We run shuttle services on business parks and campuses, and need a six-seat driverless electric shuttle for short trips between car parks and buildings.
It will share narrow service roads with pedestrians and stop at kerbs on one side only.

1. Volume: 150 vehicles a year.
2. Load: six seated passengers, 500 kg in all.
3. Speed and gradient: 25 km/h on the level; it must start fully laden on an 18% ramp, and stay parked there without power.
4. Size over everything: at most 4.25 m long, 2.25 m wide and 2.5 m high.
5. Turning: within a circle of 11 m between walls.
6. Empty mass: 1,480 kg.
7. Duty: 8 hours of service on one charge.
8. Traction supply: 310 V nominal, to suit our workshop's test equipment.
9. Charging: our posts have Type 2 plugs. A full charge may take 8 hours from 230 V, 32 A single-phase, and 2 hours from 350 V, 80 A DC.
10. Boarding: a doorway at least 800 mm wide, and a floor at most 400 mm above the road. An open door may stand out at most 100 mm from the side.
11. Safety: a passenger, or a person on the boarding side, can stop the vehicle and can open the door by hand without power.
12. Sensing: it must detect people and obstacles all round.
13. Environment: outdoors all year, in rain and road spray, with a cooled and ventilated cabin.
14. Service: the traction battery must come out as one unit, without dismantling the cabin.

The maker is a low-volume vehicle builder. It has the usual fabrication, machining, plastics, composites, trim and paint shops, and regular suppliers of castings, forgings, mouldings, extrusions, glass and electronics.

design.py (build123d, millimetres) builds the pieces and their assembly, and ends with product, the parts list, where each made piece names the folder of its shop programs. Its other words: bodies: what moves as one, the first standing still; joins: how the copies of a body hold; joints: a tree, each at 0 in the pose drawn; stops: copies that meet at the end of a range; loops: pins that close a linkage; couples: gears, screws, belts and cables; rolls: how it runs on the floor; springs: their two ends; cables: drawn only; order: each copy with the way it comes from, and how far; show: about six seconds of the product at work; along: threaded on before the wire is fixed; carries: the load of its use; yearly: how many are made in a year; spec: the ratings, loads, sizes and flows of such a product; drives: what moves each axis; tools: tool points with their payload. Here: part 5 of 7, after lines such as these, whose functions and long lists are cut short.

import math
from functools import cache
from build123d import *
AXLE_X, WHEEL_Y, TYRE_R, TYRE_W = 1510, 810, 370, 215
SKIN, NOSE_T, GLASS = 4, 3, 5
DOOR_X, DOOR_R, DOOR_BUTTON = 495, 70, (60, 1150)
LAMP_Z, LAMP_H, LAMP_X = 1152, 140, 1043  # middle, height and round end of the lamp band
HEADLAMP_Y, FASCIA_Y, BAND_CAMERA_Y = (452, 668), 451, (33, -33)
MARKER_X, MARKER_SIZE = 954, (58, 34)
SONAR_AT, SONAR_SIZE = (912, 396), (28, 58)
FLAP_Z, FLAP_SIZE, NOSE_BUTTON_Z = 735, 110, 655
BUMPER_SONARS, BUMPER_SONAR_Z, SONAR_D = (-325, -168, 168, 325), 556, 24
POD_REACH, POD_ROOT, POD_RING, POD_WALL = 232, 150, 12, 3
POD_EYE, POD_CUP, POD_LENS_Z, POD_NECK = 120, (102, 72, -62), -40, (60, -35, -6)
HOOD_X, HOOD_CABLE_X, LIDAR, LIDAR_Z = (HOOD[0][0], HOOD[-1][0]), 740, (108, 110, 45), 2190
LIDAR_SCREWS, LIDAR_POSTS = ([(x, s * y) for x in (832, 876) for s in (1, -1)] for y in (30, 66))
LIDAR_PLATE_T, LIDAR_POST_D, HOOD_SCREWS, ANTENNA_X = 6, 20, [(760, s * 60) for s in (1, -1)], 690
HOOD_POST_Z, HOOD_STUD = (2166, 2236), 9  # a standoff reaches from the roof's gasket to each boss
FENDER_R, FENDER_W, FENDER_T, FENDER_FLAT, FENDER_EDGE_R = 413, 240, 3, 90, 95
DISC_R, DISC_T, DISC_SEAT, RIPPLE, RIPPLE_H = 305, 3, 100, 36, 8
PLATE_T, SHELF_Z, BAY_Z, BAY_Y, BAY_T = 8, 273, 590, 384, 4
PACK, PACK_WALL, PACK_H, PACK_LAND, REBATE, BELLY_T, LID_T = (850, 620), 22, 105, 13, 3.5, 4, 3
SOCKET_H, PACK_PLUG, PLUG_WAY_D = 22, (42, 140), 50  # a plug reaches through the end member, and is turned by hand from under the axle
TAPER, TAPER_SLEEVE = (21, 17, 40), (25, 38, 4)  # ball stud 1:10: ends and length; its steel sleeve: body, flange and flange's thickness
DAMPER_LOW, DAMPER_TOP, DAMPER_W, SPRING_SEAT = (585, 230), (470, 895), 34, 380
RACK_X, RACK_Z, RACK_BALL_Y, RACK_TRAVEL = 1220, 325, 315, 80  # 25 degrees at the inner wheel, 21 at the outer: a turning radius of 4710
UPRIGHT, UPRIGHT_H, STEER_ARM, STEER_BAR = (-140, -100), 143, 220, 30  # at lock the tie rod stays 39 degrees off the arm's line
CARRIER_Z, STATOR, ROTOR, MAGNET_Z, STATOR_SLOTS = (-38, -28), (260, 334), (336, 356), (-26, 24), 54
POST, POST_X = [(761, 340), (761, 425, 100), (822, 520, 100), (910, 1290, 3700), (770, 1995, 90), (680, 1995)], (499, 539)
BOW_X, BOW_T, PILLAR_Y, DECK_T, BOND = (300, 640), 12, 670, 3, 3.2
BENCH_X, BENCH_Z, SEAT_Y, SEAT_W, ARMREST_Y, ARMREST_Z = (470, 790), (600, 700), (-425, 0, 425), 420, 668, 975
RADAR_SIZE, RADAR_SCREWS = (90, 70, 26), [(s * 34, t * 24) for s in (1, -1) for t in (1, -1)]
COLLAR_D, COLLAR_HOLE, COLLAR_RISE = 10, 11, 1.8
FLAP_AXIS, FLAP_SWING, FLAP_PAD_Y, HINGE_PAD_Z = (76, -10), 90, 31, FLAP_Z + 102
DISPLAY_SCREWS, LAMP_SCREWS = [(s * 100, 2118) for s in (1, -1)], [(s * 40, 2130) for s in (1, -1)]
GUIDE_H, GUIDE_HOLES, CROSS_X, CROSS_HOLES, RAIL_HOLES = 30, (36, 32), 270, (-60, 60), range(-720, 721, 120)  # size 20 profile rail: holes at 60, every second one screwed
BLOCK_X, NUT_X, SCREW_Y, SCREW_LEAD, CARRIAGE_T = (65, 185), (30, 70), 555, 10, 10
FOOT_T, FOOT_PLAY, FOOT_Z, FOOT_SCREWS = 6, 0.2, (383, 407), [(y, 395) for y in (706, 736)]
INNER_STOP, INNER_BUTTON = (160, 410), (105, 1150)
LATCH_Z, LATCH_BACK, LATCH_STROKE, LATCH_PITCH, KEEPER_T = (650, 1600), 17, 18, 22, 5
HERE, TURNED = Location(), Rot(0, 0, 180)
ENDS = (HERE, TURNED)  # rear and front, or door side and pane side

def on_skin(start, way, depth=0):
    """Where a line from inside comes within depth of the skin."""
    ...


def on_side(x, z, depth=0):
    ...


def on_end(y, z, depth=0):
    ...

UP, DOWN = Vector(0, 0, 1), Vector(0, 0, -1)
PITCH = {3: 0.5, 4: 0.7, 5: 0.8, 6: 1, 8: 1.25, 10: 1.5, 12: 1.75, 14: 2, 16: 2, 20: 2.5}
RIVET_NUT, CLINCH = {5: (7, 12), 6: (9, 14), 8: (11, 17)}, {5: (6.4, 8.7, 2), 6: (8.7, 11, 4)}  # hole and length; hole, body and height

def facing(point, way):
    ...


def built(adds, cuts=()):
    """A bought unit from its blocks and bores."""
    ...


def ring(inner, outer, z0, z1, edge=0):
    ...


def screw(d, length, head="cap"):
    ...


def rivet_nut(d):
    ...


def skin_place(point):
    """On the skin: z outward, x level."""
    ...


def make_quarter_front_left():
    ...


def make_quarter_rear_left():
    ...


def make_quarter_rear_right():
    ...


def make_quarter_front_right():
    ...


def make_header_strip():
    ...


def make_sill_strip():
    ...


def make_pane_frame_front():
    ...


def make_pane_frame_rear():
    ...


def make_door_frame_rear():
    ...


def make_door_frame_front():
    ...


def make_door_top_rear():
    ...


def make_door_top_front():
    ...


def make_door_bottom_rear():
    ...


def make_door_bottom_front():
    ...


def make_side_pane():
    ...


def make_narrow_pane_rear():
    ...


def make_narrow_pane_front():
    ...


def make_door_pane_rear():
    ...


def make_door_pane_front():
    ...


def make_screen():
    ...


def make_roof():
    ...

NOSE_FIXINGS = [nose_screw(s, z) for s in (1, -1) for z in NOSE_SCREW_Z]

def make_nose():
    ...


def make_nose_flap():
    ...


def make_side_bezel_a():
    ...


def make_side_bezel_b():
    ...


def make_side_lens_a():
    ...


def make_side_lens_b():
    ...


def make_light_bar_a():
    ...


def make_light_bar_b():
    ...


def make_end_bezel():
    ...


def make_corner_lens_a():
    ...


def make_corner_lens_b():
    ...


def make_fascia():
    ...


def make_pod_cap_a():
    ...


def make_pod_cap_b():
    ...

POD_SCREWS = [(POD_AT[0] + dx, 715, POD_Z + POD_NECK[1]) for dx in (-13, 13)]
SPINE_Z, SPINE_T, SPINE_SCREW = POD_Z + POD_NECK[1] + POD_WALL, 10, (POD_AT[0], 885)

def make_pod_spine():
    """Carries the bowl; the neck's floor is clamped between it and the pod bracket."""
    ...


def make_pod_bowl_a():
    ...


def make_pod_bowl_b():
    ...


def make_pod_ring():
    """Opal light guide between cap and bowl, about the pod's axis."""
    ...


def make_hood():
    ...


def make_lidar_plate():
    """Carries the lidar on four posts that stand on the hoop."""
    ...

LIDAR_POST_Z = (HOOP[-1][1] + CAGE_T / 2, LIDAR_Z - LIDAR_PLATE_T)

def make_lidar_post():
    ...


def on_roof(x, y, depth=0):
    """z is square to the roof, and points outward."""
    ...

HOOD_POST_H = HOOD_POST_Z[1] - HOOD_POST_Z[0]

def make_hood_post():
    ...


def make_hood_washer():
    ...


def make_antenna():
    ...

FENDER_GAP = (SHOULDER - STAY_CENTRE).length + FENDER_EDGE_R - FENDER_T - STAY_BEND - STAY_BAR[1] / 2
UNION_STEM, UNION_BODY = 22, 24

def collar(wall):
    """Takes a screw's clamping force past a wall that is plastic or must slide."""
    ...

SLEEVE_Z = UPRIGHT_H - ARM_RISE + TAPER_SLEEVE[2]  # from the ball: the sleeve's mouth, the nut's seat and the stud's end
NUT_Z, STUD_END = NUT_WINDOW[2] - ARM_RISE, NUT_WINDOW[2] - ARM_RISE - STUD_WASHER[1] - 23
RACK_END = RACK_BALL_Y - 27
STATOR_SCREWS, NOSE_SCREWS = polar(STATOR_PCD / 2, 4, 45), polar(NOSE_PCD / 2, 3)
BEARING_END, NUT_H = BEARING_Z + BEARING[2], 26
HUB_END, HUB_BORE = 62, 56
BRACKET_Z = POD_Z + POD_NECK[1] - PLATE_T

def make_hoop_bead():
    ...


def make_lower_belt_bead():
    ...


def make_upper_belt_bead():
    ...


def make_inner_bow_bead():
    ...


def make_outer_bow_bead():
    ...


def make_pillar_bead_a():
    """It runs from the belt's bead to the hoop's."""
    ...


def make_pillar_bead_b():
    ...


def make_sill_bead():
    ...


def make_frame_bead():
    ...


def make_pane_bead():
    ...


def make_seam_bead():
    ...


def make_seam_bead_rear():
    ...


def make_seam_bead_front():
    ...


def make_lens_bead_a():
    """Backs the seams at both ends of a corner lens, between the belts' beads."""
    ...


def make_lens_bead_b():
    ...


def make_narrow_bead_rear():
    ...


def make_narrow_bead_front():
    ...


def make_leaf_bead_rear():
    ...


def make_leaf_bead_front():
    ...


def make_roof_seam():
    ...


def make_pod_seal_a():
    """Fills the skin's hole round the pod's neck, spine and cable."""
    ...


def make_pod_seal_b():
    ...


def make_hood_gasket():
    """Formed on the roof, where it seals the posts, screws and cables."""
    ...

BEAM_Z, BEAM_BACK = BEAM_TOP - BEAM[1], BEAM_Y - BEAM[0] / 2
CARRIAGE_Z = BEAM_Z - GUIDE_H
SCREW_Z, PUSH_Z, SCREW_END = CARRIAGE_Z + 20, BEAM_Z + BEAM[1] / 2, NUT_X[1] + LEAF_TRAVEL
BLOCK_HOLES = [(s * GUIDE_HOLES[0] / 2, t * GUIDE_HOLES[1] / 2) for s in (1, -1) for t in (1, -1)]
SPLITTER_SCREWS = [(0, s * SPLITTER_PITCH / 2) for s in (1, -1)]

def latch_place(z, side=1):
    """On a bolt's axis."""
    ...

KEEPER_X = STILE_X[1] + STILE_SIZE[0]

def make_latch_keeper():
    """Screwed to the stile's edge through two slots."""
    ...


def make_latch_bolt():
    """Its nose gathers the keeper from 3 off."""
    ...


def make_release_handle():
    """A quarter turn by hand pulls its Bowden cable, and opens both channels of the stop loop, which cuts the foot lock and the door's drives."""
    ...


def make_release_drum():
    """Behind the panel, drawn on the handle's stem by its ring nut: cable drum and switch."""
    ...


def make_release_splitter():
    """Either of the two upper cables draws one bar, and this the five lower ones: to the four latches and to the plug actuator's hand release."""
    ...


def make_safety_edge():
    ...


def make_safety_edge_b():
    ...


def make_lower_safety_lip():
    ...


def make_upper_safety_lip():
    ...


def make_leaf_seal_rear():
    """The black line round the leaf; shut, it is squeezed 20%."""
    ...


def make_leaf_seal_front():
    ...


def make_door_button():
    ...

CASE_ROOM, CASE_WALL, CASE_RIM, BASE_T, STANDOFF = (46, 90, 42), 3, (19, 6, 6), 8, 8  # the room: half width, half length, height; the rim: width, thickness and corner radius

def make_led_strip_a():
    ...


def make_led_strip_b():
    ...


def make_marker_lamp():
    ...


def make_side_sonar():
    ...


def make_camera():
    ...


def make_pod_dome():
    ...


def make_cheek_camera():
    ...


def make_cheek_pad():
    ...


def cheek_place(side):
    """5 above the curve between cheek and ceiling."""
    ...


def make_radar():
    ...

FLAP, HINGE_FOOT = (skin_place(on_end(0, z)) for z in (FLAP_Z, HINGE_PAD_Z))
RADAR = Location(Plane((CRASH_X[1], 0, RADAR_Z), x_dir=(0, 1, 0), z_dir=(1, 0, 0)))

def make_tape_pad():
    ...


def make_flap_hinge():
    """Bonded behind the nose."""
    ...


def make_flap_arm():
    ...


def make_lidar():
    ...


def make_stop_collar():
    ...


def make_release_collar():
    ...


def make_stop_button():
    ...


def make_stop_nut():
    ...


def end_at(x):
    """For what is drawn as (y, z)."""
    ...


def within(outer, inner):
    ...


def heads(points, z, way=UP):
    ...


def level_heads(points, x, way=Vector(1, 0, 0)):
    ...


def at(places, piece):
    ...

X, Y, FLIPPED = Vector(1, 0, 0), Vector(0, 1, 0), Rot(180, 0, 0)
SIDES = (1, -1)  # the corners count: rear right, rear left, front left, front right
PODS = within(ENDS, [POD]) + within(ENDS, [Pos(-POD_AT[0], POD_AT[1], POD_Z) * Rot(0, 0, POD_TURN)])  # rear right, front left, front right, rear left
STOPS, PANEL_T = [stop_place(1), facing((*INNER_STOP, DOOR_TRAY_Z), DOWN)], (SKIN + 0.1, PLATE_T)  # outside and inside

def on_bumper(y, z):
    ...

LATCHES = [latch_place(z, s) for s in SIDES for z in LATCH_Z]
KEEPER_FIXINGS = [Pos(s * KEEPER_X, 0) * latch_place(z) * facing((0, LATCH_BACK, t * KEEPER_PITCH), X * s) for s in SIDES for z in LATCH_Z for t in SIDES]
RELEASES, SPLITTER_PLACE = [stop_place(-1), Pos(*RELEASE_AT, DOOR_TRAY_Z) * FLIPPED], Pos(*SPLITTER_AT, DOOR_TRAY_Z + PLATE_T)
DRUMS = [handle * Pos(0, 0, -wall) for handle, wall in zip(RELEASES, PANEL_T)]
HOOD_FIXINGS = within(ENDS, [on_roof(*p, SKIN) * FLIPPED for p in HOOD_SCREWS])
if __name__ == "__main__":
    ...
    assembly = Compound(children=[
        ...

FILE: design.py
        *at(LATCHES, make_latch_bolt()),  # Latch bolt
        *at(within(LATCHES, level_heads([(0, s * LATCH_PITCH) for s in SIDES], POST_X[0], -X)), screw(5, 50, "button")),  # Latch screw
        *at([Pos(x, 0) * latch_place(z) * end_at(0) for x in (KEEPER_X, -KEEPER_X - KEEPER_T) for z in LATCH_Z], make_latch_keeper()),  # Latch keeper
        *at(KEEPER_FIXINGS, rivet_nut(5)),  # Stile rivet nut
        *at(within(KEEPER_FIXINGS, [Pos(0, 0, KEEPER_T)]), built([ring(5.3, 10, 0, 1)])),  # Keeper washer
        *at(within(KEEPER_FIXINGS, [Pos(0, 0, KEEPER_T + 1)]), screw(5, 16, "button")),  # Keeper screw
        *at(RELEASES, make_release_collar()),  # Release collar
        *at(RELEASES, make_release_handle()),  # Release handle
        *at(DRUMS, make_release_drum()),  # Release drum
        SPLITTER_PLACE * make_release_splitter(),  # Release splitter-1
        *at(within([SPLITTER_PLACE], heads(SPLITTER_SCREWS, -PLATE_T, DOWN)), screw(5, 16)),  # Release screw
        end_at(0) * make_safety_edge(),  # Safety edge-1
        end_at(0) * make_safety_edge_b(),  # Safety edge B-1
        end_at(0) * make_lower_safety_lip(),  # Lower safety lip-1
        end_at(0) * make_upper_safety_lip(),  # Upper safety lip-1
        make_leaf_seal_rear(),  # Leaf seal rear-1
        make_leaf_seal_front(),  # Leaf seal front-1
        *at([skin_place(on_side(*DOOR_BUTTON)), skin_place(on_side(*INNER_BUTTON, GLASS)) * FLIPPED], make_door_button()),  # Door button
        make_leaf_bead_rear(),  # Leaf bead rear-1
        make_leaf_bead_front(),  # Leaf bead front-1
        make_door_pane_rear(),  # Door pane rear-1
        make_door_pane_front(),  # Door pane front-1
        make_door_top_rear(),  # Door top rear-1
        make_door_top_front(),  # Door top front-1
        make_door_bottom_rear(),  # Door bottom rear-1
        make_door_bottom_front(),  # Door bottom front-1
        *at(ENDS, make_hoop_bead()),  # Hoop bead
        *at(ENDS, make_lower_belt_bead()),  # Lower belt bead
        *at(ENDS, make_upper_belt_bead()),  # Upper belt bead
        *at(within(ENDS, [end_at(BOW_X[0] - BOW_T / 2)]), make_inner_bow_bead()),  # Inner bow bead
        *at(within(ENDS, [end_at(BOW_X[1] - BOW_T / 2)]), make_outer_bow_bead()),  # Outer bow bead
        *at(ENDS, make_pillar_bead_a()),  # Pillar bead A
        *at(ENDS, make_pillar_bead_b()),  # Pillar bead B
        *at(ENDS, make_sill_bead()),  # Sill bead
        TURNED * make_pane_bead(),  # Pane bead-1
        TURNED * make_frame_bead(),  # Frame bead-1
        make_narrow_bead_rear(),  # Narrow bead rear-1
        make_narrow_bead_front(),  # Narrow bead front-1
        TURNED * make_seam_bead(),  # Seam bead-1
        make_seam_bead_rear(),  # Seam bead rear-1
        make_seam_bead_front(),  # Seam bead front-1
        *at(ENDS, make_lens_bead_a()),  # Lens bead A
        *at(ENDS, make_lens_bead_b()),  # Lens bead B
        *at(ENDS, make_roof_seam()),  # Roof seam
        make_quarter_rear_right(),  # Quarter rear right-1
        TURNED * make_quarter_rear_left(),  # Quarter rear left-1
        TURNED * make_quarter_front_left(),  # Quarter front left-1
        make_quarter_front_right(),  # Quarter front right-1
        *at(ENDS, make_header_strip()),  # Header strip
        *at(ENDS, make_sill_strip()),  # Sill strip
        TURNED * make_pane_frame_rear(),  # Pane frame rear-1
        TURNED * make_pane_frame_front(),  # Pane frame front-1
        make_door_frame_rear(),  # Door frame rear-1
        make_door_frame_front(),  # Door frame front-1
        TURNED * make_side_pane(),  # Side pane-1
        make_narrow_pane_rear(),  # Narrow pane rear-1
        make_narrow_pane_front(),  # Narrow pane front-1
        make_roof(),  # Roof-1
        *at(ENDS, make_screen()),  # Screen
        *at(ENDS, make_nose()),  # Nose
        *at(ENDS, make_nose_flap()),  # Nose flap
        *at(within(ENDS, NOSE_FIXINGS), collar(NOSE_T)),  # Nose collar
        *at(within(ENDS, [place * Pos(0, 0, COLLAR_RISE) for place in NOSE_FIXINGS]), screw(6, 16, "button")),  # Nose screw
        *at(within(ENDS, [FLAP * Pos(0, FLAP_PAD_Y), HINGE_FOOT]), make_tape_pad()),  # Tape pad
        *at(within(ENDS, [FLAP]), make_flap_hinge()),  # Flap hinge
        *at(within(ENDS, [FLAP]), make_flap_arm()),  # Flap arm
        *at(within(ENDS, [RADAR]), make_radar()),  # Radar
        *at(within(ENDS, within([RADAR], heads(RADAR_SCREWS, -PLATE_T, DOWN))), screw(5, 16)),  # Radar screw
        *at(within(ENDS, [cheek_place(s) for s in SIDES]), make_cheek_pad()),  # Cheek pad
        *at(within(ENDS, [cheek_place(s) for s in SIDES]), make_cheek_camera()),  # Cheek camera
        *at(ENDS, make_side_bezel_a()),  # Side bezel A
        *at(ENDS, make_side_bezel_b()),  # Side bezel B
        *at(ENDS, make_side_lens_a()),  # Side lens A
        *at(ENDS, make_side_lens_b()),  # Side lens B
        *at(ENDS, make_light_bar_a()),  # Light bar A

        *at(ENDS, make_light_bar_b()),  # Light bar B
        *at(ENDS, make_led_strip_a()),  # LED strip A
        *at(ENDS, make_led_strip_b()),  # LED strip B
        *at(ENDS, make_end_bezel()),  # End bezel
        *at(ENDS, make_corner_lens_a()),  # Corner lens A
        *at(ENDS, make_corner_lens_b()),  # Corner lens B
        *at(ENDS, make_fascia()),  # Fascia
        *at(within(ENDS, [facing(on_end(y, LAMP_Z), X) for y in BAND_CAMERA_Y]), make_camera()),  # Band camera
        *at([*within(ENDS, [on_bumper(0, BUMPER_SONAR_Z + 8)]), *within(PODS, [facing((0, POD_EYE + 92, POD_LENS_Z), Y)])], make_camera()),  # Camera
        *at([TURNED * skin_place(on_skin((MARKER_X, 0, LAMP_Z), Y * s)) for s in SIDES], make_marker_lamp()),  # Marker lamp
        TURNED * skin_place(on_end(0, NOSE_BUTTON_Z)) * make_door_button(),  # Charge button-1
        *at(within(ENDS, [skin_place(on_skin((SONAR_AT[0], 0, SONAR_AT[1]), Y * s)) for s in SIDES]), make_side_sonar()),  # Side sonar
        *at(STOPS, make_stop_collar()),  # Stop collar
        *at(STOPS, make_stop_button()),  # Stop button
        *at([stop * Pos(0, 0, -wall) for stop, wall in zip(STOPS, PANEL_T)], make_stop_nut()),  # Stop nut
        *at(ENDS, make_pod_bowl_a()),  # Pod bowl A
        *at(ENDS, make_pod_bowl_b()),  # Pod bowl B
        *at(within(PODS[:2], [Pos(0, 0, -POD_RING / 2)]) + within(PODS[2:], [Pos(0, 0, POD_RING / 2) * Rot(0, 180, 0)]), make_pod_ring()),  # Pod ring
        *at(ENDS, make_pod_cap_a()),  # Pod cap A
        *at(ENDS, make_pod_cap_b()),  # Pod cap B
        *at(within(PODS[1:3], [facing((0, POD_EYE, POD_CUP[2]), DOWN)]), make_pod_dome()),  # Pod dome
        *at(within(ENDS, heads([(x, s * y) for s in SIDES for x, y, z in POD_SCREWS], BRACKET_Z, DOWN)), screw(6, 20)),  # Pod screw
        *at(within(ENDS, [Pos(0, 0, SPINE_Z), Pos(0, 0, SPINE_Z + SPINE_T) * FLIPPED]), make_pod_spine()),  # Pod spine
        *at(within(ENDS, heads([(SPINE_SCREW[0], s * SPINE_SCREW[1]) for s in SIDES], SPINE_Z + SPINE_T)), screw(4.8, 25, "pan")),  # Spine screw
        *at(ENDS, make_pod_seal_a()),  # Pod seal A
        *at(ENDS, make_pod_seal_b()),  # Pod seal B
        *at(ENDS, make_hood_gasket()),  # Hood gasket
        *at(ENDS, make_hood()),  # Hood
        *at(ENDS, make_lidar()),  # Lidar
        *at(within(ENDS, heads(LIDAR_POSTS, LIDAR_POST_Z[0])), make_lidar_post()),  # Lidar post
        *at(within(ENDS, [Pos(0, 0, LIDAR_POST_Z[1])]), make_lidar_plate()),  # Lidar plate
        *at(within(ENDS, heads(LIDAR_POSTS, LIDAR_Z)), screw(6, 16)),  # Lidar plate screw
        *at(within(ENDS, heads(LIDAR_SCREWS, LIDAR_POST_Z[1], DOWN)), screw(5, 16)),  # Lidar screw
        *at(within(ENDS, [Pos(*p, HOOD_POST_Z[0]) for p in HOOD_SCREWS]), make_hood_post()),  # Hood post
        *at(HOOD_FIXINGS, make_hood_washer()),  # Hood washer
        *at([facing(place.position + DOWN * 2.8, DOWN) for place in HOOD_FIXINGS], screw(5, 20, "button")),  # Hood screw
        on_roof(ANTENNA_X, 0, -2.5) * make_antenna(),  # Antenna-1
    ])


# ---------------------------------------------------------------- the product
GREY, LIGHT, BLACK, TINT, PRIVACY = "#8d8d90 paint", "#c8ccd4 paint", "#1b1c1e paint", "#10141a glass", "#0c0f13 gloss"
MADE = [
    ("aluminium 6061-T6", BLACK, "Rail, End member, Floor bearer, Bridge post, Bridge, Lower spar, Upper spar, Crash beam, Sill, Hoop, Header, Door post, Lower belt, Upper belt, Bench beam, Armrest, Meeting stile, Hanger boss, Stile, Leaf rail"),
    ("aluminium 6061-T6", BLACK, "Member sleeve, Bridge sleeve, Sill sleeve, Threshold, Axle strap, Axle web, Inlet plate, Nose block, Foot track, Foot bracket, Lidar post"),
    ("aluminium 6061-T6", BLACK, "Gusset, Outrigger, Axle flange, Pivot plate, Tower plate, Rack shelf, Crash plate, Pillar, Pod bracket, Inner bow, Outer bow, Door tray, Bench side"),
    ("aluminium 6061-T6", BLACK, "Upper pane flange, Lower pane flange, Upper pane stay, Lower pane stay"),
    ("aluminium 5052-H32", BLACK, "Inner bay, Outer bay, Bulkhead, Hatch, Deck, Dash, Arch liner A, Arch liner B, Drive cover"),
    ("aluminium 5052-H32", "aluminium", "Belly plate, Pack lid, Lidar plate, Controller base"),
    ("PA12", BLACK, "Controller cover"),
    ("aluminium 6063-T6", "aluminium", "Pack side, Pack end, Pack rib"),
    ("aluminium 6061-T6", "aluminium", "Upright, Door beam, Hub nose, Pod spine"),
    ("aluminium 6061-T6", "#4a4c50 paint", "Wheel cap"),
    ("aluminium A356", "aluminium", "Drum, Motor cover, Stator carrier"),
    ("structural steel S355", BLACK, "Wishbone, Wishbone plate, Bush eye, Damper lug, Fender stay, Carriage rear, Carriage front"),
    ("structural steel S355", "zinc steel", "Bearing retainer, Foot arm, Latch keeper"),
    ("steel C45", "zinc steel", "Steering arm, Hub"),
    ("alloy steel 42CrMo4", "blackened steel", "Spindle"),
    ("spring steel", BLACK, "Spring"),
    ("plywood", "#3a3c40 paint", "Floor, Kick panel"),
    ("foam", "black foam", "Absorber"),
    ("FR4", "green plastic", "Controller board"),
    ("ABS", GREY, "Quarter rear right, Quarter rear left, Quarter front left, Quarter front right, Header strip, Sill strip, Nose, Nose flap"),
    ("ABS", LIGHT, "Pane frame rear, Pane frame front, Door frame rear, Door frame front, Door top rear, Door top front, Door bottom rear, Door bottom front, Fender, Fender B, Wheel disc"),
    ("ABS", "#101216 paint", "Roof"),
    ("ABS", "#404246 paint", "Bumper, Fascia"),
    ("ABS", "chrome", "Side bezel A, Side bezel B, End bezel"),
    ("PC", "#a07c88 plastic", "Side lens A, Side lens B"),
    ("PC", "#e8ecf0 plastic", "Light bar A, Light bar B"),
    ("PC", "clear", "Corner lens A, Corner lens B"),
    ("acrylic", "#e8ecf0 plastic", "Pod ring"),
    ("ASA", "#101216 paint", "Pod bowl A, Pod bowl B, Pod cap A, Pod cap B, Hood"),
]
STANDARD = {  # a screw without a lock nut is set with medium thread locker, and so are the tie rods' studs and the wheel caps
    "ISO4762 M12x160": "Bridge bolt", "ISO4762 M12x130": "Body bolt", "ISO4762 M12x100": "Axle bolt", "ISO4762 M12x90": "Pivot bolt", "ISO4762 M12x80": "Damper bolt", "ISO4762 M12x60": "Spindle screw", "ISO4762 M12x40": "Caliper screw",
    "ISO7040 M12": "Axle nut, Pivot nut, Damper nut", "ISO4762 M10x60": "Steering arm screw", "ISO4762 M10x40": "Rack screw", "ISO7040 M10": "Rack nut", "ISO4762 M10x20": "Ball joint screw",
    "ISO4762 M8x25": "Carrier screw, Stay screw, Pack screw", "ISO4762 M8x20": "Brake disc screw, Seat screw", "ISO4762 M6x40": "Condenser screw", "ISO4762 M6x25": "Display screw, Cabin lamp screw",
    "ISO4762 M6x20": "Cover screw, Pod screw", "ISO4762 M6x16": "Bay screw, Controller screw, Lidar plate screw", "ISO4762 M6x12": "Inverter screw, Unit screw, Actuator screw, Sensor hub screw, Body module screw, Pipe clip screw",
    "ISO10642 M6x25": "Hanger screw", "ISO10642 M6x20": "Drum screw", "ISO10642 M6x16": "Stator screw", "ISO7380 M6x60": "Bumper screw", "ISO7380 M6x16": "Nose screw, Foot screw, Fender screw",
    "ISO4762 M5x60": "Support screw", "ISO4762 M5x20": "Door rail screw, Lock screw", "ISO4762 M5x16": "Cross rail screw, Carriage screw, Lidar screw, Radar screw, Release screw", "ISO4762 M5x12": "Hub nose screw", "ISO7380 M5x30": "Beam screw",
    "ISO7380 M5x12": "Retainer screw, Inlet screw, Lid screw", "ISO7380 M5x10": "Lamp screw, Drive cover screw", "ISO7380 M5x8": "Hatch screw", "ISO7380 M4x16": "Kick panel screw", "ISO4762 M3x6": "Board screw",
    "ISO2338 10x20": "Brake dowel", "ISO2338 8x20": "Spindle dowel, Steering arm dowel", "ISO2338 6x16": "Cover dowel", "ISO2338 5x16": "Rotor dowel", "CLINCH M6": "Inner bay nut, Outer bay nut, Bay wall nut", "CLINCH M5": "Hatch nut, Lamp nut",
    "ISO2338 12x20": "Axle dowel, Ball joint dowel", "ISO2338 8x16": "Disc pin", "ISO7040 M16": "Stud nut", "ISO7089 M12": "Flange washer, Spindle washer", "ISO7089 M5": "Keeper washer", "ISO7380 M5x50": "Latch screw", "ISO7380 M4x12": "Case screw",
    "TAPPING 4.8x25": "Spine screw", "ISO7380 M5x20": "Hood screw", "ISO7380 M5x16": "Keeper screw", "ORING 350x3": "Cover O-ring",
}


def thread(d, start, end, male=False, pitch=None):
    return {"male": male, "d": d, "pitch": pitch or PITCH[d], "from": list(start), "to": list(end)}


def threads(d, points, z0, z1):
    return [thread(d, (x, y, z0), (x, y, z1)) for x, y in points]


RACK = "linear steering actuator 7 kN with 24 V 700 W servo motor, 18:1 worm and angle sensor"
# Air-cooled: level running takes 24 N m a wheel; the rated torque is for climbs of some minutes, after which the winding sensor derates it.
MOTOR = "frameless outer-rotor motor 310 V 4 kW, 150 N m rated, 450 N m peak"
BALL_SCREW, BALL_JOINT, TIE_ROD = "twin ball screw 16 x 10, right and left hand", "bolt-on ball joint, ball 30, taper 1:10", "tie rod with inner and outer ball joint"
DAMPER, WHEEL, HUB_BEARING = "coil-over damper with bump and rebound stops", "wheel 7J x 22 ET45 with tyre and valve", "sealed double-row angular-contact bearing 40 x 74 x 40"
CROSS_GUIDE, DOOR_GUIDE, BEAD = "linear guide size 20 x 200", "linear guide size 20 x 1500", "two-part polyurethane adhesive bead, open time 60 minutes"
ACTUATOR, GEARMOTOR, STOP = "linear actuator 24 V 30 W, stroke 60, self-locking, with end switches and hand release", "door motor 24 V 60 W with 3:1 gear, encoder and driver", "emergency stop button 22 mm, two NC contacts"
FLAP_HINGE, LATCH = "gooseneck torque hinge, push to open", "spring bolt with 24 V 40 W pull solenoid, stroke 18, bolt switch and release cable"
RELEASE = "rotary emergency door release for a 22 mm hole, with cable drum and two NC contacts 24 V"
BOUGHT = [  # names, what it is, material, finish, grams, threads
    ("Body mount", "rubber washer 46 x 29 x 6", "rubber EPDM", "black rubber", 10),
    *((names, f"flush-head rivet nut M{d}", "steel", "zinc steel", grams, [thread(d, (0, 0, 0), (0, 0, -RIVET_NUT[d][1]))])
      for names, d, grams in (("Rail rivet nut", 8, 6), ("Spar rivet nut, Beam rivet nut", 6, 3.8), ("Sill rivet nut, Stile rivet nut", 5, 1.7))),
    *((name, what, "PBT-GF30", finish, 40, [thread(24, (0, 0, 0), (0, 0, -PACK_WALL - 9), True, 1.5), *([thread(32, (0, 0, 0), (0, 0, SOCKET_H), True, 1.5)] if "socket" in what else [])]) for name, what, finish in (
        ("Power socket", "sealed two-pole socket M24, 350 V 150 A", "#d8641e plastic"), ("Signal socket", "sealed twelve-pole socket M24, 24 V", "black plastic"), ("Pack vent", "breather and burst vent M24", "black plastic"))),
    *((name, what, "PBT-GF30", finish, 160, [thread(32, (0, 0, 4), (0, 0, SOCKET_H), False, 1.5)]) for name, what, finish in (
        ("Power plug", "sealed keyed two-pole plug 350 V 150 A with interlock and long coupling nut", "#d8641e plastic"), ("Signal plug", "sealed keyed twelve-pole plug 24 V with long coupling nut", "black plastic"))),
    ("Plug sleeve", "rubber cable sleeve 50 x 60", "rubber EPDM", "black rubber", 25),
    ("Body washer, Axle washer", "large hardened washer 13 x 37 x 3", "steel", "zinc steel", 22),
    ("Pivot bolt washer, Pivot nut washer, Damper bolt washer, Damper nut washer", "hardened washer 13 x 30 x 3", "steel", "zinc steel", 14),
    ("Stud washer", "thick hardened washer 17 x 40 x 6, 350 HV", "steel", "zinc steel", 48),
    ("Pack washer", "large hardened washer 9 x 30 x 3", "steel", "zinc steel", 15),
    *((name, f"bulkhead {kind} M10 x 1 for brake hose and 4.75 pipe", "steel", "zinc steel", grams, [thread(10, (0, 0, 0), (0, 0, UNION_STEM), True, 1)]) for name, kind, grams in (("Brake tee", "tee", 48), ("Hose union", "union", 40))),
    ("Union nut", "thin nut M10 x 1", "steel", "zinc steel", 5, [thread(10, (0, 0, 0), (0, 0, 5), False, 1)]),
    ("Pipe clip", "brake pipe clip 4.75 for an M6 screw", "PA6", "black plastic", 2),
    ("Lead grommet", "rubber sleeve grommet 11, gripping a 7 lead", "rubber EPDM", "black rubber", 1),
    ("Fender washer", "self-adhesive rubber washer 20 x 10 x 6", "rubber EPDM", "black rubber", 2),
    ("Sill seal", "closed-cell EPDM foam strip 25 x 8 with slip film", "foam", "black foam", 55),
    ("Bulkhead seal", "closed-cell EPDM foam strip 25 x 28 with slip film", "foam", "black foam", 190),
    ("Socket nut", "thin nut M24 x 1.5", "brass", "brass", 18, [thread(24, (0, 0, 0), (0, 0, 7), False, 1.5)]),
    ("Rail plug", "rubber tube plug 140 x 50 with three self-closing cable ways", "rubber EPDM", "black rubber", 150),
    ("Conduit", "rubber cable sleeve 25 x 60", "rubber EPDM", "black rubber", 10),
    ("Grommet", "rubber sleeve grommet 30", "rubber EPDM", "black rubber", 3),
    ("Oval grommet", "rubber sleeve grommet 110 x 60", "rubber EPDM", "black rubber", 9),
    ("Air duct", "flexible air duct 125 with louvre head and non-return flap", "rubber EPDM", "black rubber", 500),
    ("Return duct", "flexible air duct 160 with louvre head and non-return flap", "rubber EPDM", "black rubber", 250),
    ("Fresh air duct", "air duct 125 with weather louvre and water trap", "rubber EPDM", "black rubber", 130),
    ("Bumper spacer", "aluminium spacer 16 x 6.4 x 44", "aluminium", "aluminium", 20),
    *((name, f"stepped washer sleeve 18 x {COLLAR_D} x 6.4, for a wall of {wall}", "steel", "zinc steel", 4) for name, wall in (("Bumper collar", SKIN), ("Nose collar", NOSE_T), ("Foot collar", FOOT_T), ("Fender collar", round(FENDER_T + FENDER_GAP, 1)))),
    ("Flap hinge, Flap arm", FLAP_HINGE, "PA6-GF30", "black plastic", 22),
    ("Battery module", "LFP battery module 38.4 V 104 Ah with protection, thermistors, and a balancing 12-cell monitor on an isolated bus", "aluminium", "#3c5a8c paint", 29000),
    ("Battery disconnect", "battery disconnect unit 350 V with BMS, two 125 A fuses, two contactors, precharge and insulation monitor", "PA6-GF30", "black plastic", 3800),
    ("Pack gasket", "closed-cell EPDM foam tape 8 x 5", "foam", "black foam", 40),
    ("Rack housing", RACK, "aluminium", "#2a2b2e paint", 10500),
    ("Rack bar", RACK, "steel", "steel", 2800, [thread(14, (0, s * RACK_END, 0), (0, s * (RACK_END - 22), 0)) for s in SIDES]),
    ("Tie rod socket", TIE_ROD, "steel", "blackened steel", 250, [thread(14, (0, 0, RACK_END - RACK_BALL_Y), (0, 0, RACK_END - RACK_BALL_Y - 18), True)]),
    ("Tie rod", TIE_ROD, "steel", "blackened steel", 880),
    ("Tie rod stud", TIE_ROD, "steel", "steel", 120, [thread(14, (0, 0, TYRE_R - STEER_BAR / 2 - RACK_Z), (0, 0, TYRE_R - STEER_BAR / 2 - RACK_Z + 26), True)]),
    ("Pivot bush", "bonded rubber-steel bush 12 x 34 x 44", "steel", "blackened steel", 130),
    ("Taper sleeve", "flanged steel sleeve 25 x 36 for a ball stud, taper 1:10", "steel", "blackened steel", 85),
    ("Ball housing", BALL_JOINT, "steel", "blackened steel", 800),
    ("Ball stud", BALL_JOINT, "steel", "steel", 280, [thread(16, (0, 0, SLEEVE_Z - TAPER[2]), (0, 0, STUD_END), True)]),
    ("Damper tube", DAMPER, "steel", BLACK, 3200, [thread(52, (0, 0, 40), (0, 0, SPRING_SEAT + 40), True, 1.5)]),
    ("Damper rod", DAMPER, "steel", "steel", 1200),
    ("Spring seat", "spring seat nut M52 x 1.5", "aluminium", "black paint", 200, [thread(52, (0, 0, -8), (0, 0, 10), False, 1.5)]),
    ("Stator", MOTOR, "steel", "copper", 15500, threads(6, STATOR_SCREWS, MAGNET_Z[0] - 4, MAGNET_Z[0] + 8)),
    ("Feed-through", "potted lead-through 15 mm with screened flying lead 3 x 4 mm2, 600 V 60 A peak", "PBT-GF30", "#d8641e plastic", 15),
    ("Signal feed-through", "potted lead-through 9 mm with screened eight-core flying lead and breather", "PBT-GF30", "black plastic", 5),
    ("Rotor", MOTOR, "steel", "steel", 4200),
    ("Resolver stator", "frameless resolver 150 x 100", "steel", "black plastic", 420),
    ("Resolver rotor", "frameless resolver 150 x 100", "steel", "steel", 150),
    ("Bearing inner", HUB_BEARING, "steel", "steel", 300),
    ("Bearing outer", HUB_BEARING, "steel", "steel", 380),
    ("Spindle nut", "self-locking flanged axle nut M24 x 1.5", "steel", "steel", 160, [thread(24, (0, 0, BEARING_END + 4), (0, 0, BEARING_END + NUT_H), False, 1.5)]),
    ("Lip seal", "radial lip seal 90 x 110 x 12", "rubber FKM", "black rubber", 50),
    ("Brake disc", "brake disc 300 x 12", "cast iron", "steel", 5200),
    ("Caliper", "floating hydraulic brake caliper with electric parking brake: 24 V motor, self-locking screw, 15 kN, hand release", "aluminium", "#2a2b2e paint", 5000),
    ("Rim", WHEEL, "aluminium", "#1b1c1e paint", 12500),
    ("Tyre", WHEEL, "rubber", "black rubber", 11000),
    ("Valve", WHEEL, "brass", "brass", 15),
    ("Wheel bolt", "wheel bolt M12 x 1.5 x 40", "steel", "zinc steel", 60, [thread(12, (0, 0, 0), (0, 0, -40), True, 1.5)]),
    ("Cap badge", "self-adhesive domed badge blank 84", "TPE", "#4a4c50 plastic", 9),
    ("Hood post", "standoff 8 x 70, M5 female, with a self-tapping stud 4.8 for plastics", "brass", "brass", 32,
     [thread(4.8, (0, 0, HOOD_POST_H), (0, 0, HOOD_POST_H + HOOD_STUD), True, -1.6), thread(5, (0, 0, 0), (0, 0, 14))]),
    ("Hood washer", "rubber sealing washer 18 x 5", "rubber EPDM", "black rubber", 1),
    ("Cap washer", "rubber washer 60 x 25", "rubber EPDM", "black rubber", 8),
    ("Fender pad, Cheek pad, Tape pad", "acrylic foam tape", "foam", "black foam", 4),
    ("Inverter", "traction inverter 350 V 60 A peak with CAN", "aluminium", "aluminium", 3600),
    ("Charger", "sealed on-board charger 6.6 kW with two fans and thermal derating", "aluminium", "aluminium", 11000),
    ("Converter", "DC converter 310 V to 24 V 3 kW", "aluminium", "aluminium", 7000),
    ("Junction box", "sealed fused junction box 310 V and 24 V with safety relay, fast-charge contactors and earth stud", "aluminium", "#d8641e paint", 3500),
    ("Standby battery", "sealed lead-acid battery 24 V 26 Ah", "ABS", "black plastic", 17000),
    ("Navigation unit", "satellite-inertial unit with mobile router 24 V 20 W", "aluminium", "black paint", 2200),
    ("Computer", "sealed driving computer 24 V 300 W with outside fan", "aluminium", "black paint", 8000),
    ("Sensor hub", "sealed sensor hub 24 V 15 W: Ethernet switch, camera and sonar inputs", "aluminium", "black paint", 600),
    ("Body module", "sealed CAN I/O module 24 V 40 A: two motor bridges 10 A, sixteen protected outputs 4 A, sixteen inputs", "aluminium", "black paint", 650),
    ("Antenna", "satellite and mobile antenna puck 56, 5 V over coax", "ASA", "black plastic", 70),
    ("Case seal", "O-ring cord 3, joined to a ring", "rubber EPDM", "black rubber", 5),
    ("Case socket", "sealed keyed socket M16 24 V, with a lead to the board", "PBT-GF30", "black plastic", 15, [thread(16, (0, 0, 0), (0, 0, -10), True, 1.5)]),
    ("Case nut", "thin nut M16 x 1.5", "brass", "brass", 4, [thread(16, (0, 0, 0), (0, 0, 4), False, 1.5)]),
    ("Climate unit", "climate unit 310 V 2.5 kW with compressor, evaporator, condensate drain, blower, fresh-air flap and pollen filter", "PP", "black plastic", 24000),
    ("Brake unit", "two-circuit brake-by-wire pressure unit 24 V 400 W with reservoir and stop input", "aluminium", "aluminium", 7500),
    ("Condenser", "condenser with two fans 24 V 160 W", "aluminium", "black paint", 6200),
    ("Charge inlet", "charging inlet Type 2 with cap", "PA6-GF30", "black plastic", 450),
    ("Fast inlet", "DC charging inlet 350 V 80 A, Type 2 body, with cap", "PA6-GF30", "black plastic", 450),
    ("Standoff", "brass standoff M3 x 8, male-female", "brass", "brass", 2, [thread(3, (0, 0, 0), (0, 0, -3.5), True), thread(3, (0, 0, STANDOFF), (0, 0, 2))]),
    ("Seat", "passenger seat 420 with lap belt", "PP", "#2c2e33 plastic", 15000, threads(8, [(x, s * 150) for x in BENCH_X for s in SIDES], BENCH_Z[1], BENCH_Z[1] + 20)),
    ("Display", "passenger display 15 inch 24 V 20 W with intercom", "ABS", "black plastic", 2200, [thread(6, (BOW_X[1] - BOW_T / 2, y, z), (BOW_X[1] - BOW_T / 2 - 16, y, z)) for y, z in DISPLAY_SCREWS]),
    ("Cabin lamp", "LED ceiling lamp 24 V 12 W", "PC", "white plastic", 900, [thread(6, (s * (BOW_X[0] - BOW_T / 2), y, z), (s * (BOW_X[0] - BOW_T / 2 - 16), y, z)) for s in SIDES for y, z in LAMP_SCREWS]),
    *((name, f"LED head and tail lamp module 24 V 25 W with aiming screws, {hand} hand", "aluminium", "chrome", 1100) for name, hand in (("Lamp module", "left"), ("Lamp module B", "right"))),
    ("LED strip A, LED strip B", "self-adhesive LED strip 24 V 8 W in silicone", "silicone", "white silicone", 150),
    ("Marker lamp", "LED side marker lamp 24 V 1 W", "PC", "#202226 plastic", 20),
    ("Side sonar", "flat ultrasonic sensor 24 V 0.5 W", "PBT-GF30", "#74757a plastic", 15),
    ("Sonar", "ultrasonic sensor 24 V 0.5 W", "PBT-GF30", "#8d8d90 plastic", 20),
    ("Camera, Band camera", "bullet camera 24 mm, 12 V 2 W over coax", "aluminium", "black paint", 40),
    ("Pod dome", "fisheye dome camera 12 V 2 W over coax", "PC", "black plastic", 50),
    ("Cheek camera", "blind-spot camera 12 V 2 W over coax", "ABS", "black plastic", 140),
    ("Radar", "radar sensor 77 GHz 24 V 5 W", "PBT-GF30", "black plastic", 200, threads(5, RADAR_SCREWS, 0, 10)),
    ("Lidar", "solid-state lidar 24 V 15 W", "aluminium", "#2c3038 paint", 730, threads(5, LIDAR_SCREWS, LIDAR_Z, LIDAR_Z + 11)),
    ("Stop collar", "yellow guard collar 115 for a stop button", "TPE", "#f0c010 plastic", 90),
    ("Stop button", STOP, "PA6", "#c81e1e plastic", 60, [thread(22, (0, 0, 3), (0, 0, -36), True, 1.5)]),
    ("Stop nut", "ring nut M22 x 1.5", "PA6", "black plastic", 3, [thread(22, (0, 0, 0), (0, 0, -6), False, 1.5)]),
    ("Cross rail", CROSS_GUIDE, "steel", "steel", 350),
    ("Cross block", CROSS_GUIDE, "steel", "steel", 300, threads(5, BLOCK_HOLES, -GUIDE_H, 8 - GUIDE_H)),
    ("Door rail", DOOR_GUIDE, "steel", "steel", 3300),
    ("Leaf block", DOOR_GUIDE, "steel", "steel", 300, threads(5, BLOCK_HOLES, -GUIDE_H, 8 - GUIDE_H)),
    ("Plug actuator", ACTUATOR, "aluminium", "aluminium", 950),
    ("Plug rod", ACTUATOR, "steel", "steel", 200, [thread(10, (0, BEAM_BACK, PUSH_Z), (0, BEAM_BACK + 16, PUSH_Z), True)]),
    ("Ball screw", BALL_SCREW, "steel", "steel", 1800),
    ("Ball nut", BALL_SCREW, "steel", "steel", 330, threads(5, [(0, SCREW_Y + s * 14) for s in SIDES], CARRIAGE_Z, CARRIAGE_Z + 9)),
    ("Screw support", "support bearing block, bore 12", "steel", "blackened steel", 400),
    ("Door motor", GEARMOTOR, "aluminium", "black paint", 1100),
    ("Door motor hub", GEARMOTOR, "steel", "steel", 90),
    ("Foot lock", "double holding magnet 24 V 8 W, 2 x 600 N, with door contacts", "steel", "black paint", 900),
    ("Door latch", LATCH, "steel", "black paint", 380, [thread(5, (POST_X[1], 0, s * LATCH_PITCH), (POST_X[1] + 14, 0, s * LATCH_PITCH)) for s in SIDES]),
    ("Latch bolt", LATCH, "steel", "steel", 80),
    ("Release handle", RELEASE, "PA6-GF30", "#c81e1e plastic", 70, [thread(22, (0, 0, 3), (0, 0, -36), True, 1.5)]),
    ("Release drum", RELEASE, "PA6-GF30", "black plastic", 150, [thread(22, (0, 0, 0), (0, 0, -36), False, 1.5)]),
    ("Release collar", "yellow guard collar 115 for a door release, with a lug for its seal", "TPE", "#f0c010 plastic", 95),
    ("Release splitter", "Bowden cable splitter, two in and five out, stroke 20, with return spring", "PA6-GF30", "black plastic", 210, threads(5, SPLITTER_SCREWS, 0, 10)),
    ("Lock plate", "rubber-backed armature plate for a holding magnet", "steel", "zinc steel", 55),
    ("Safety edge, Safety edge B", "hollow EPDM sensitive edge profile 65 x 18 with radio link", "rubber EPDM", "black rubber", 650),
    *((name, f"hollow EPDM sensitive lip profile 38 x 12, {length} long, with radio link", "rubber EPDM", "black rubber", grams) for name, length, grams in (("Lower safety lip", 320, 90), ("Upper safety lip", 80, 35))),
    ("Leaf seal rear, Leaf seal front", "EPDM bulb edge seal", "rubber EPDM", "black rubber", 130),
    ("Door button", "self-adhesive radio door button 30 with its own cell", "TPE", "#3a3c40 plastic", 8),
    ("Charge button", "self-adhesive radio button 30 with its own cell, to end charging", "TPE", "#8d8d90 plastic", 8),
    ("Side pane", "curved dark tinted safety glass 5 mm, side pane", "glass", TINT),
    ("Screen", "curved tinted laminated glass 5 mm, end screen", "glass", TINT),
    ("Narrow pane rear, Narrow pane front", "curved black privacy safety glass 5 mm, narrow pane", "glass", PRIVACY),
    ("Door pane rear, Door pane front", "curved black privacy safety glass 5 mm, door pane", "glass", PRIVACY),
    ("Hoop bead, Lower belt bead, Upper belt bead, Inner bow bead, Outer bow bead, Pillar bead A, Pillar bead B, Sill bead, Frame bead, Pane bead, Narrow bead rear, Narrow bead front, Leaf bead rear, Leaf bead front, Hood gasket, Roof seam, Pod seal A, Pod seal B, Floor bead, Seam bead, Seam bead rear, Seam bead front, Lens bead A, Lens bead B", BEAD, "rubber", "black rubber"),
]
pieces = {name: {"folder": name.lower().replace(" ", "_"), "material": material, "finish": finish} for material, finish, names in MADE for name in names.split(", ")}
pieces |= {name: {"bought": size} for size, names in STANDARD.items() for name in names.split(", ")}
pieces |= {name: dict(zip(("bought", "material", "finish", "grams", "threads"), words)) for names, *words in BOUGHT for name in names.split(", ")}
for name in (name for name in pieces if name.startswith("Quarter")):
    pieces[name]["inside"] = BLACK
pieces["Hub nose"]["threads"] = [thread(16, (0, 0, DISC_SEAT - 4), (0, 0, HUB_END + 12))]
pieces["Wheel cap"]["threads"] = [thread(16, (0, 0, DISC_SEAT), (0, 0, DISC_SEAT - 24), True)]


def lot(names, k=0, count=1):
    """The k-th lot of so many copies of each piece."""
    return [f"{name}-{k * count + i + 1}" for name in names.split(", ") for i in range(count)]


def one(name, k=0):
    return f"{name}-{k + 1}"


def join(kind, these, those):
    return [[a, b, kind] for a in these for b in those]


def each(kind, these, those):
    return [[a, b, kind] for a, b in zip(these, those)]


def put(copies, way=UP, travel=100, **words):
    return {"put": copies, "from": [round(c, 4) for c in Vector(way).normalized()], "travel": travel, **words}


def by_way(copies, *moves):
    return {"put": copies, "path": [[round(c, 3) for c in move] for move in moves]}


def poured(copies):
    return {"put": copies, "in_place": "poured"}


def aside(name, steps):
    return {"group": name, "steps": [{"put": steps[0]}, *steps[1:]]}


def group(name, steps, way, travel):
    return [aside(name, steps), put([f"@{name}"], way, travel)]


def point(place, x=0, y=0, z=0):
    return [round(c, 3) for c in (place * Pos(x, y, z)).position]


def heading(place, x=0, y=0, z=0):
    return (place * Pos(x, y, z)).position - place.position


def fit_stop(k):
    out = heading(STOPS[k], 0, 0, 1)
    return [put(lot("Stop collar", k), out, 20), put(lot("Stop button", k), out, 60), put(lot("Stop nut", k), -out, 40)]


def fit_release(k):
    out = heading(RELEASES[k], 0, 0, 1)
    return [put(lot("Release collar", k), out, 20), put(lot("Release handle", k), out, 60), put(lot("Release drum", k), -out, 45)]


END_NAMES, CORNER_NAMES = ("rear", "front"), ("rear right", "rear left", "front left", "front right")
bodies, joins, joints, loops, stops, springs, drives = {"frame": []}, [], [], [], [], [], []

# centre frame, battery and axle frames
joins += join("weld", lot("Rail", 0, 2), lot("End member", 0, 2) + lot("Floor bearer", 0, 3))
joins += [[one("Rail", k // 4), one("Outrigger", k), "weld"] for k in range(8)] + [[one("Rail", (0, 1, 1, 0)[k]), one("Gusset", k), "weld"] for k in range(4)]
RIBS, PACK_FITTINGS, CONDUITS = lot("Pack end", 0, 2) + lot("Pack rib"), ["Power socket-1", "Pack vent-1", "Power socket-2", "Signal socket-1"], lot("Conduit", 0, 3)
joins += [[one("Rail", k // 2), one("Rail plug", k), "press"] for k in range(4)]
joins += each("crimp", lot("Rail", 0, 2) * 6, lot("Rail rivet nut", 0, 12)) + join("press", lot("Pack rib"), CONDUITS)
joins += join("weld", lot("Belly plate"), lot("Pack side", 0, 2) + RIBS) + join("weld", lot("Pack side", 0, 2), RIBS) + join("glue", lot("Pack gasket"), lot("Pack side", 0, 2))
joins += join("glue", lot("Belly plate"), lot("Battery module", 0, 8) + lot("Battery disconnect")) + join("glue", lot("Floor", 0, 2), lot("Rail", 0, 2))  # the modules lie in heat-conducting adhesive
order = [{"put": ["Rail-1"]}, put(lot("End member", 0, 2) + lot("Floor bearer", 0, 3), UP, 200), put(["Rail-2"], -Y), put(lot("Bridge post", 0, 4)), put(lot("Bridge", 0, 2)), put(lot("Gusset", 0, 4), UP, 300),
         put(lot("Outrigger", 0, 4), Y), put(lot("Outrigger", 1, 4), -Y), put(lot("Rail rivet nut", 0, 12), DOWN, 25), put(lot("Plug sleeve", 0, 2), -X, 70), put(lot("Plug sleeve", 1, 2), X, 70),
         put(["Rail plug-1", "Rail plug-4"], X, 55), put(["Rail plug-2", "Rail plug-3"], -X, 55)]
for e, (end, name) in enumerate(zip(ENDS, END_NAMES)):
    out, side, spars = heading(end, 1), heading(end, 0, 1), lot("Lower spar, Upper spar", e, 2)
    joins += join("weld", lot("Bridge post", e, 2), lot("End member, Bridge", e)) + join("weld", lot("Gusset", e, 2), lot("Bridge", e))
    joins += join("weld", spars, lot("Axle flange, Crash plate", e) + lot("Pivot plate", e, 4)) + join("weld", spars[:2], lot("Rack shelf", e)) + join("weld", spars[2:], lot("Tower plate", e, 2))
    joins += join("weld", lot("Crash beam", e), lot("Crash plate", e)) + join("glue", lot("Absorber", e), lot("Crash beam", e)) + join("glue", lot("Bumper", e), [*lot("Sonar", e, 4), one("Camera", e)])
    joins += join("weld", lot("End member", e), lot("Member sleeve", e, 4)) + join("weld", lot("Bridge", e), lot("Bridge sleeve", e, 4)) + join("weld", lot("Crash beam", e), lot("Inlet plate", e))
    joins += each("crimp", spars[2:] * 4, lot("Spar rivet nut", e, 8)) + join("crimp", lot("Crash beam", e), lot("Beam rivet nut", e, 2)) + each("press", lot("Axle web", e, 2), lot("Grommet", 3 * e, 2))
    braces = [lot("Axle strap, Axle web", 2 * e + i) for i in (0, 1)]
    joins += join("weld", spars[0::2], braces[0]) + join("weld", spars[1::2], braces[1])
    joins += join("press", lot("End member", e), lot("Plug sleeve, Axle dowel", e, 2)) + each("glue", lot("Rail, Axle flange, End member, Floor", e), lot("Sill seal, Bulkhead seal, Floor bead, Floor bead", e))
    order += [put(lot("Member sleeve, Bridge sleeve", e, 4), out, 130), put(lot("Axle dowel", e, 2), out, 25)]
    order += group(f"{name} axle frame", [lot("Axle flange", e), put(spars[:2], out), put(lot("Pivot plate", e, 4), out, 500), put(lot("Rack shelf", e), UP, 400), put(spars[2:]), put(lot("Tower plate", e, 2)),
                                          put(braces[0], side), put(braces[1], -side), put(lot("Crash plate", e), out), put(lot("Crash beam", e), out), put(lot("Inlet plate", e)), put(lot("Spar rivet nut", e, 8), UP, 20),
                                          put(lot("Beam rivet nut", e, 2), out, 20), put(lot("Grommet", 6 * e), side, 15), put(lot("Grommet", 6 * e + 1), -side, 15)], out, 150)
    joins += each("press", lot("Axle web", e, 2), lot("Lead grommet", e, 2))
    for k, (union, way) in enumerate(zip(lot("Brake tee, Hose union", e), (side, -side)), 2 * e):
        order += [by_way([union], -way * 150, UP * 400), put(lot("Union nut, Lead grommet", k), way, 25)]
    order += [put(lot("Pipe clip", e), -out, 20), put(lot("Pipe clip screw", e), -out, 20)]
    order += [put(lot("Axle washer", e, 8), -out, 15), put(lot("Axle bolt, Bridge bolt", e, 4), -out, 170), put(lot("Flange washer", e, 8), out, 35), put(lot("Axle nut", e, 8), out, 28),
              put(lot("Rack housing, Rack bar", e), side, 700), put(lot("Rack screw", e, 4), UP, 50), put(lot("Rack nut", e, 4), DOWN, 25),
              put(lot("Inverter", e, 2), UP, 350), put(lot("Inverter screw", e, 8), UP, 20)]
    bodies[f"{name} rack"] = lot("Rack bar", e) + lot("Tie rod socket", e, 2)
    joints += [{"name": f"{name} steering", "type": "slide", "on": "frame", "moves": f"{name} rack", "at": point(end, RACK_X, 0, RACK_Z), "axis": list(Y), "range": [-RACK_TRAVEL, RACK_TRAVEL]}]
    stops += [{"joint": f"{name} steering", "at": s * RACK_TRAVEL, "between": lot("Rack bar, Rack housing", e)} for s in SIDES]
    drives += [{"joint": f"{name} steering", "by": lot("Rack housing, Rack bar", e), "rated": 5000, "peak": 7000, "speed": 50}]
order += [put(["Condenser-1"], DOWN, 380), put(lot("Condenser screw", 0, 4), X, 45)]
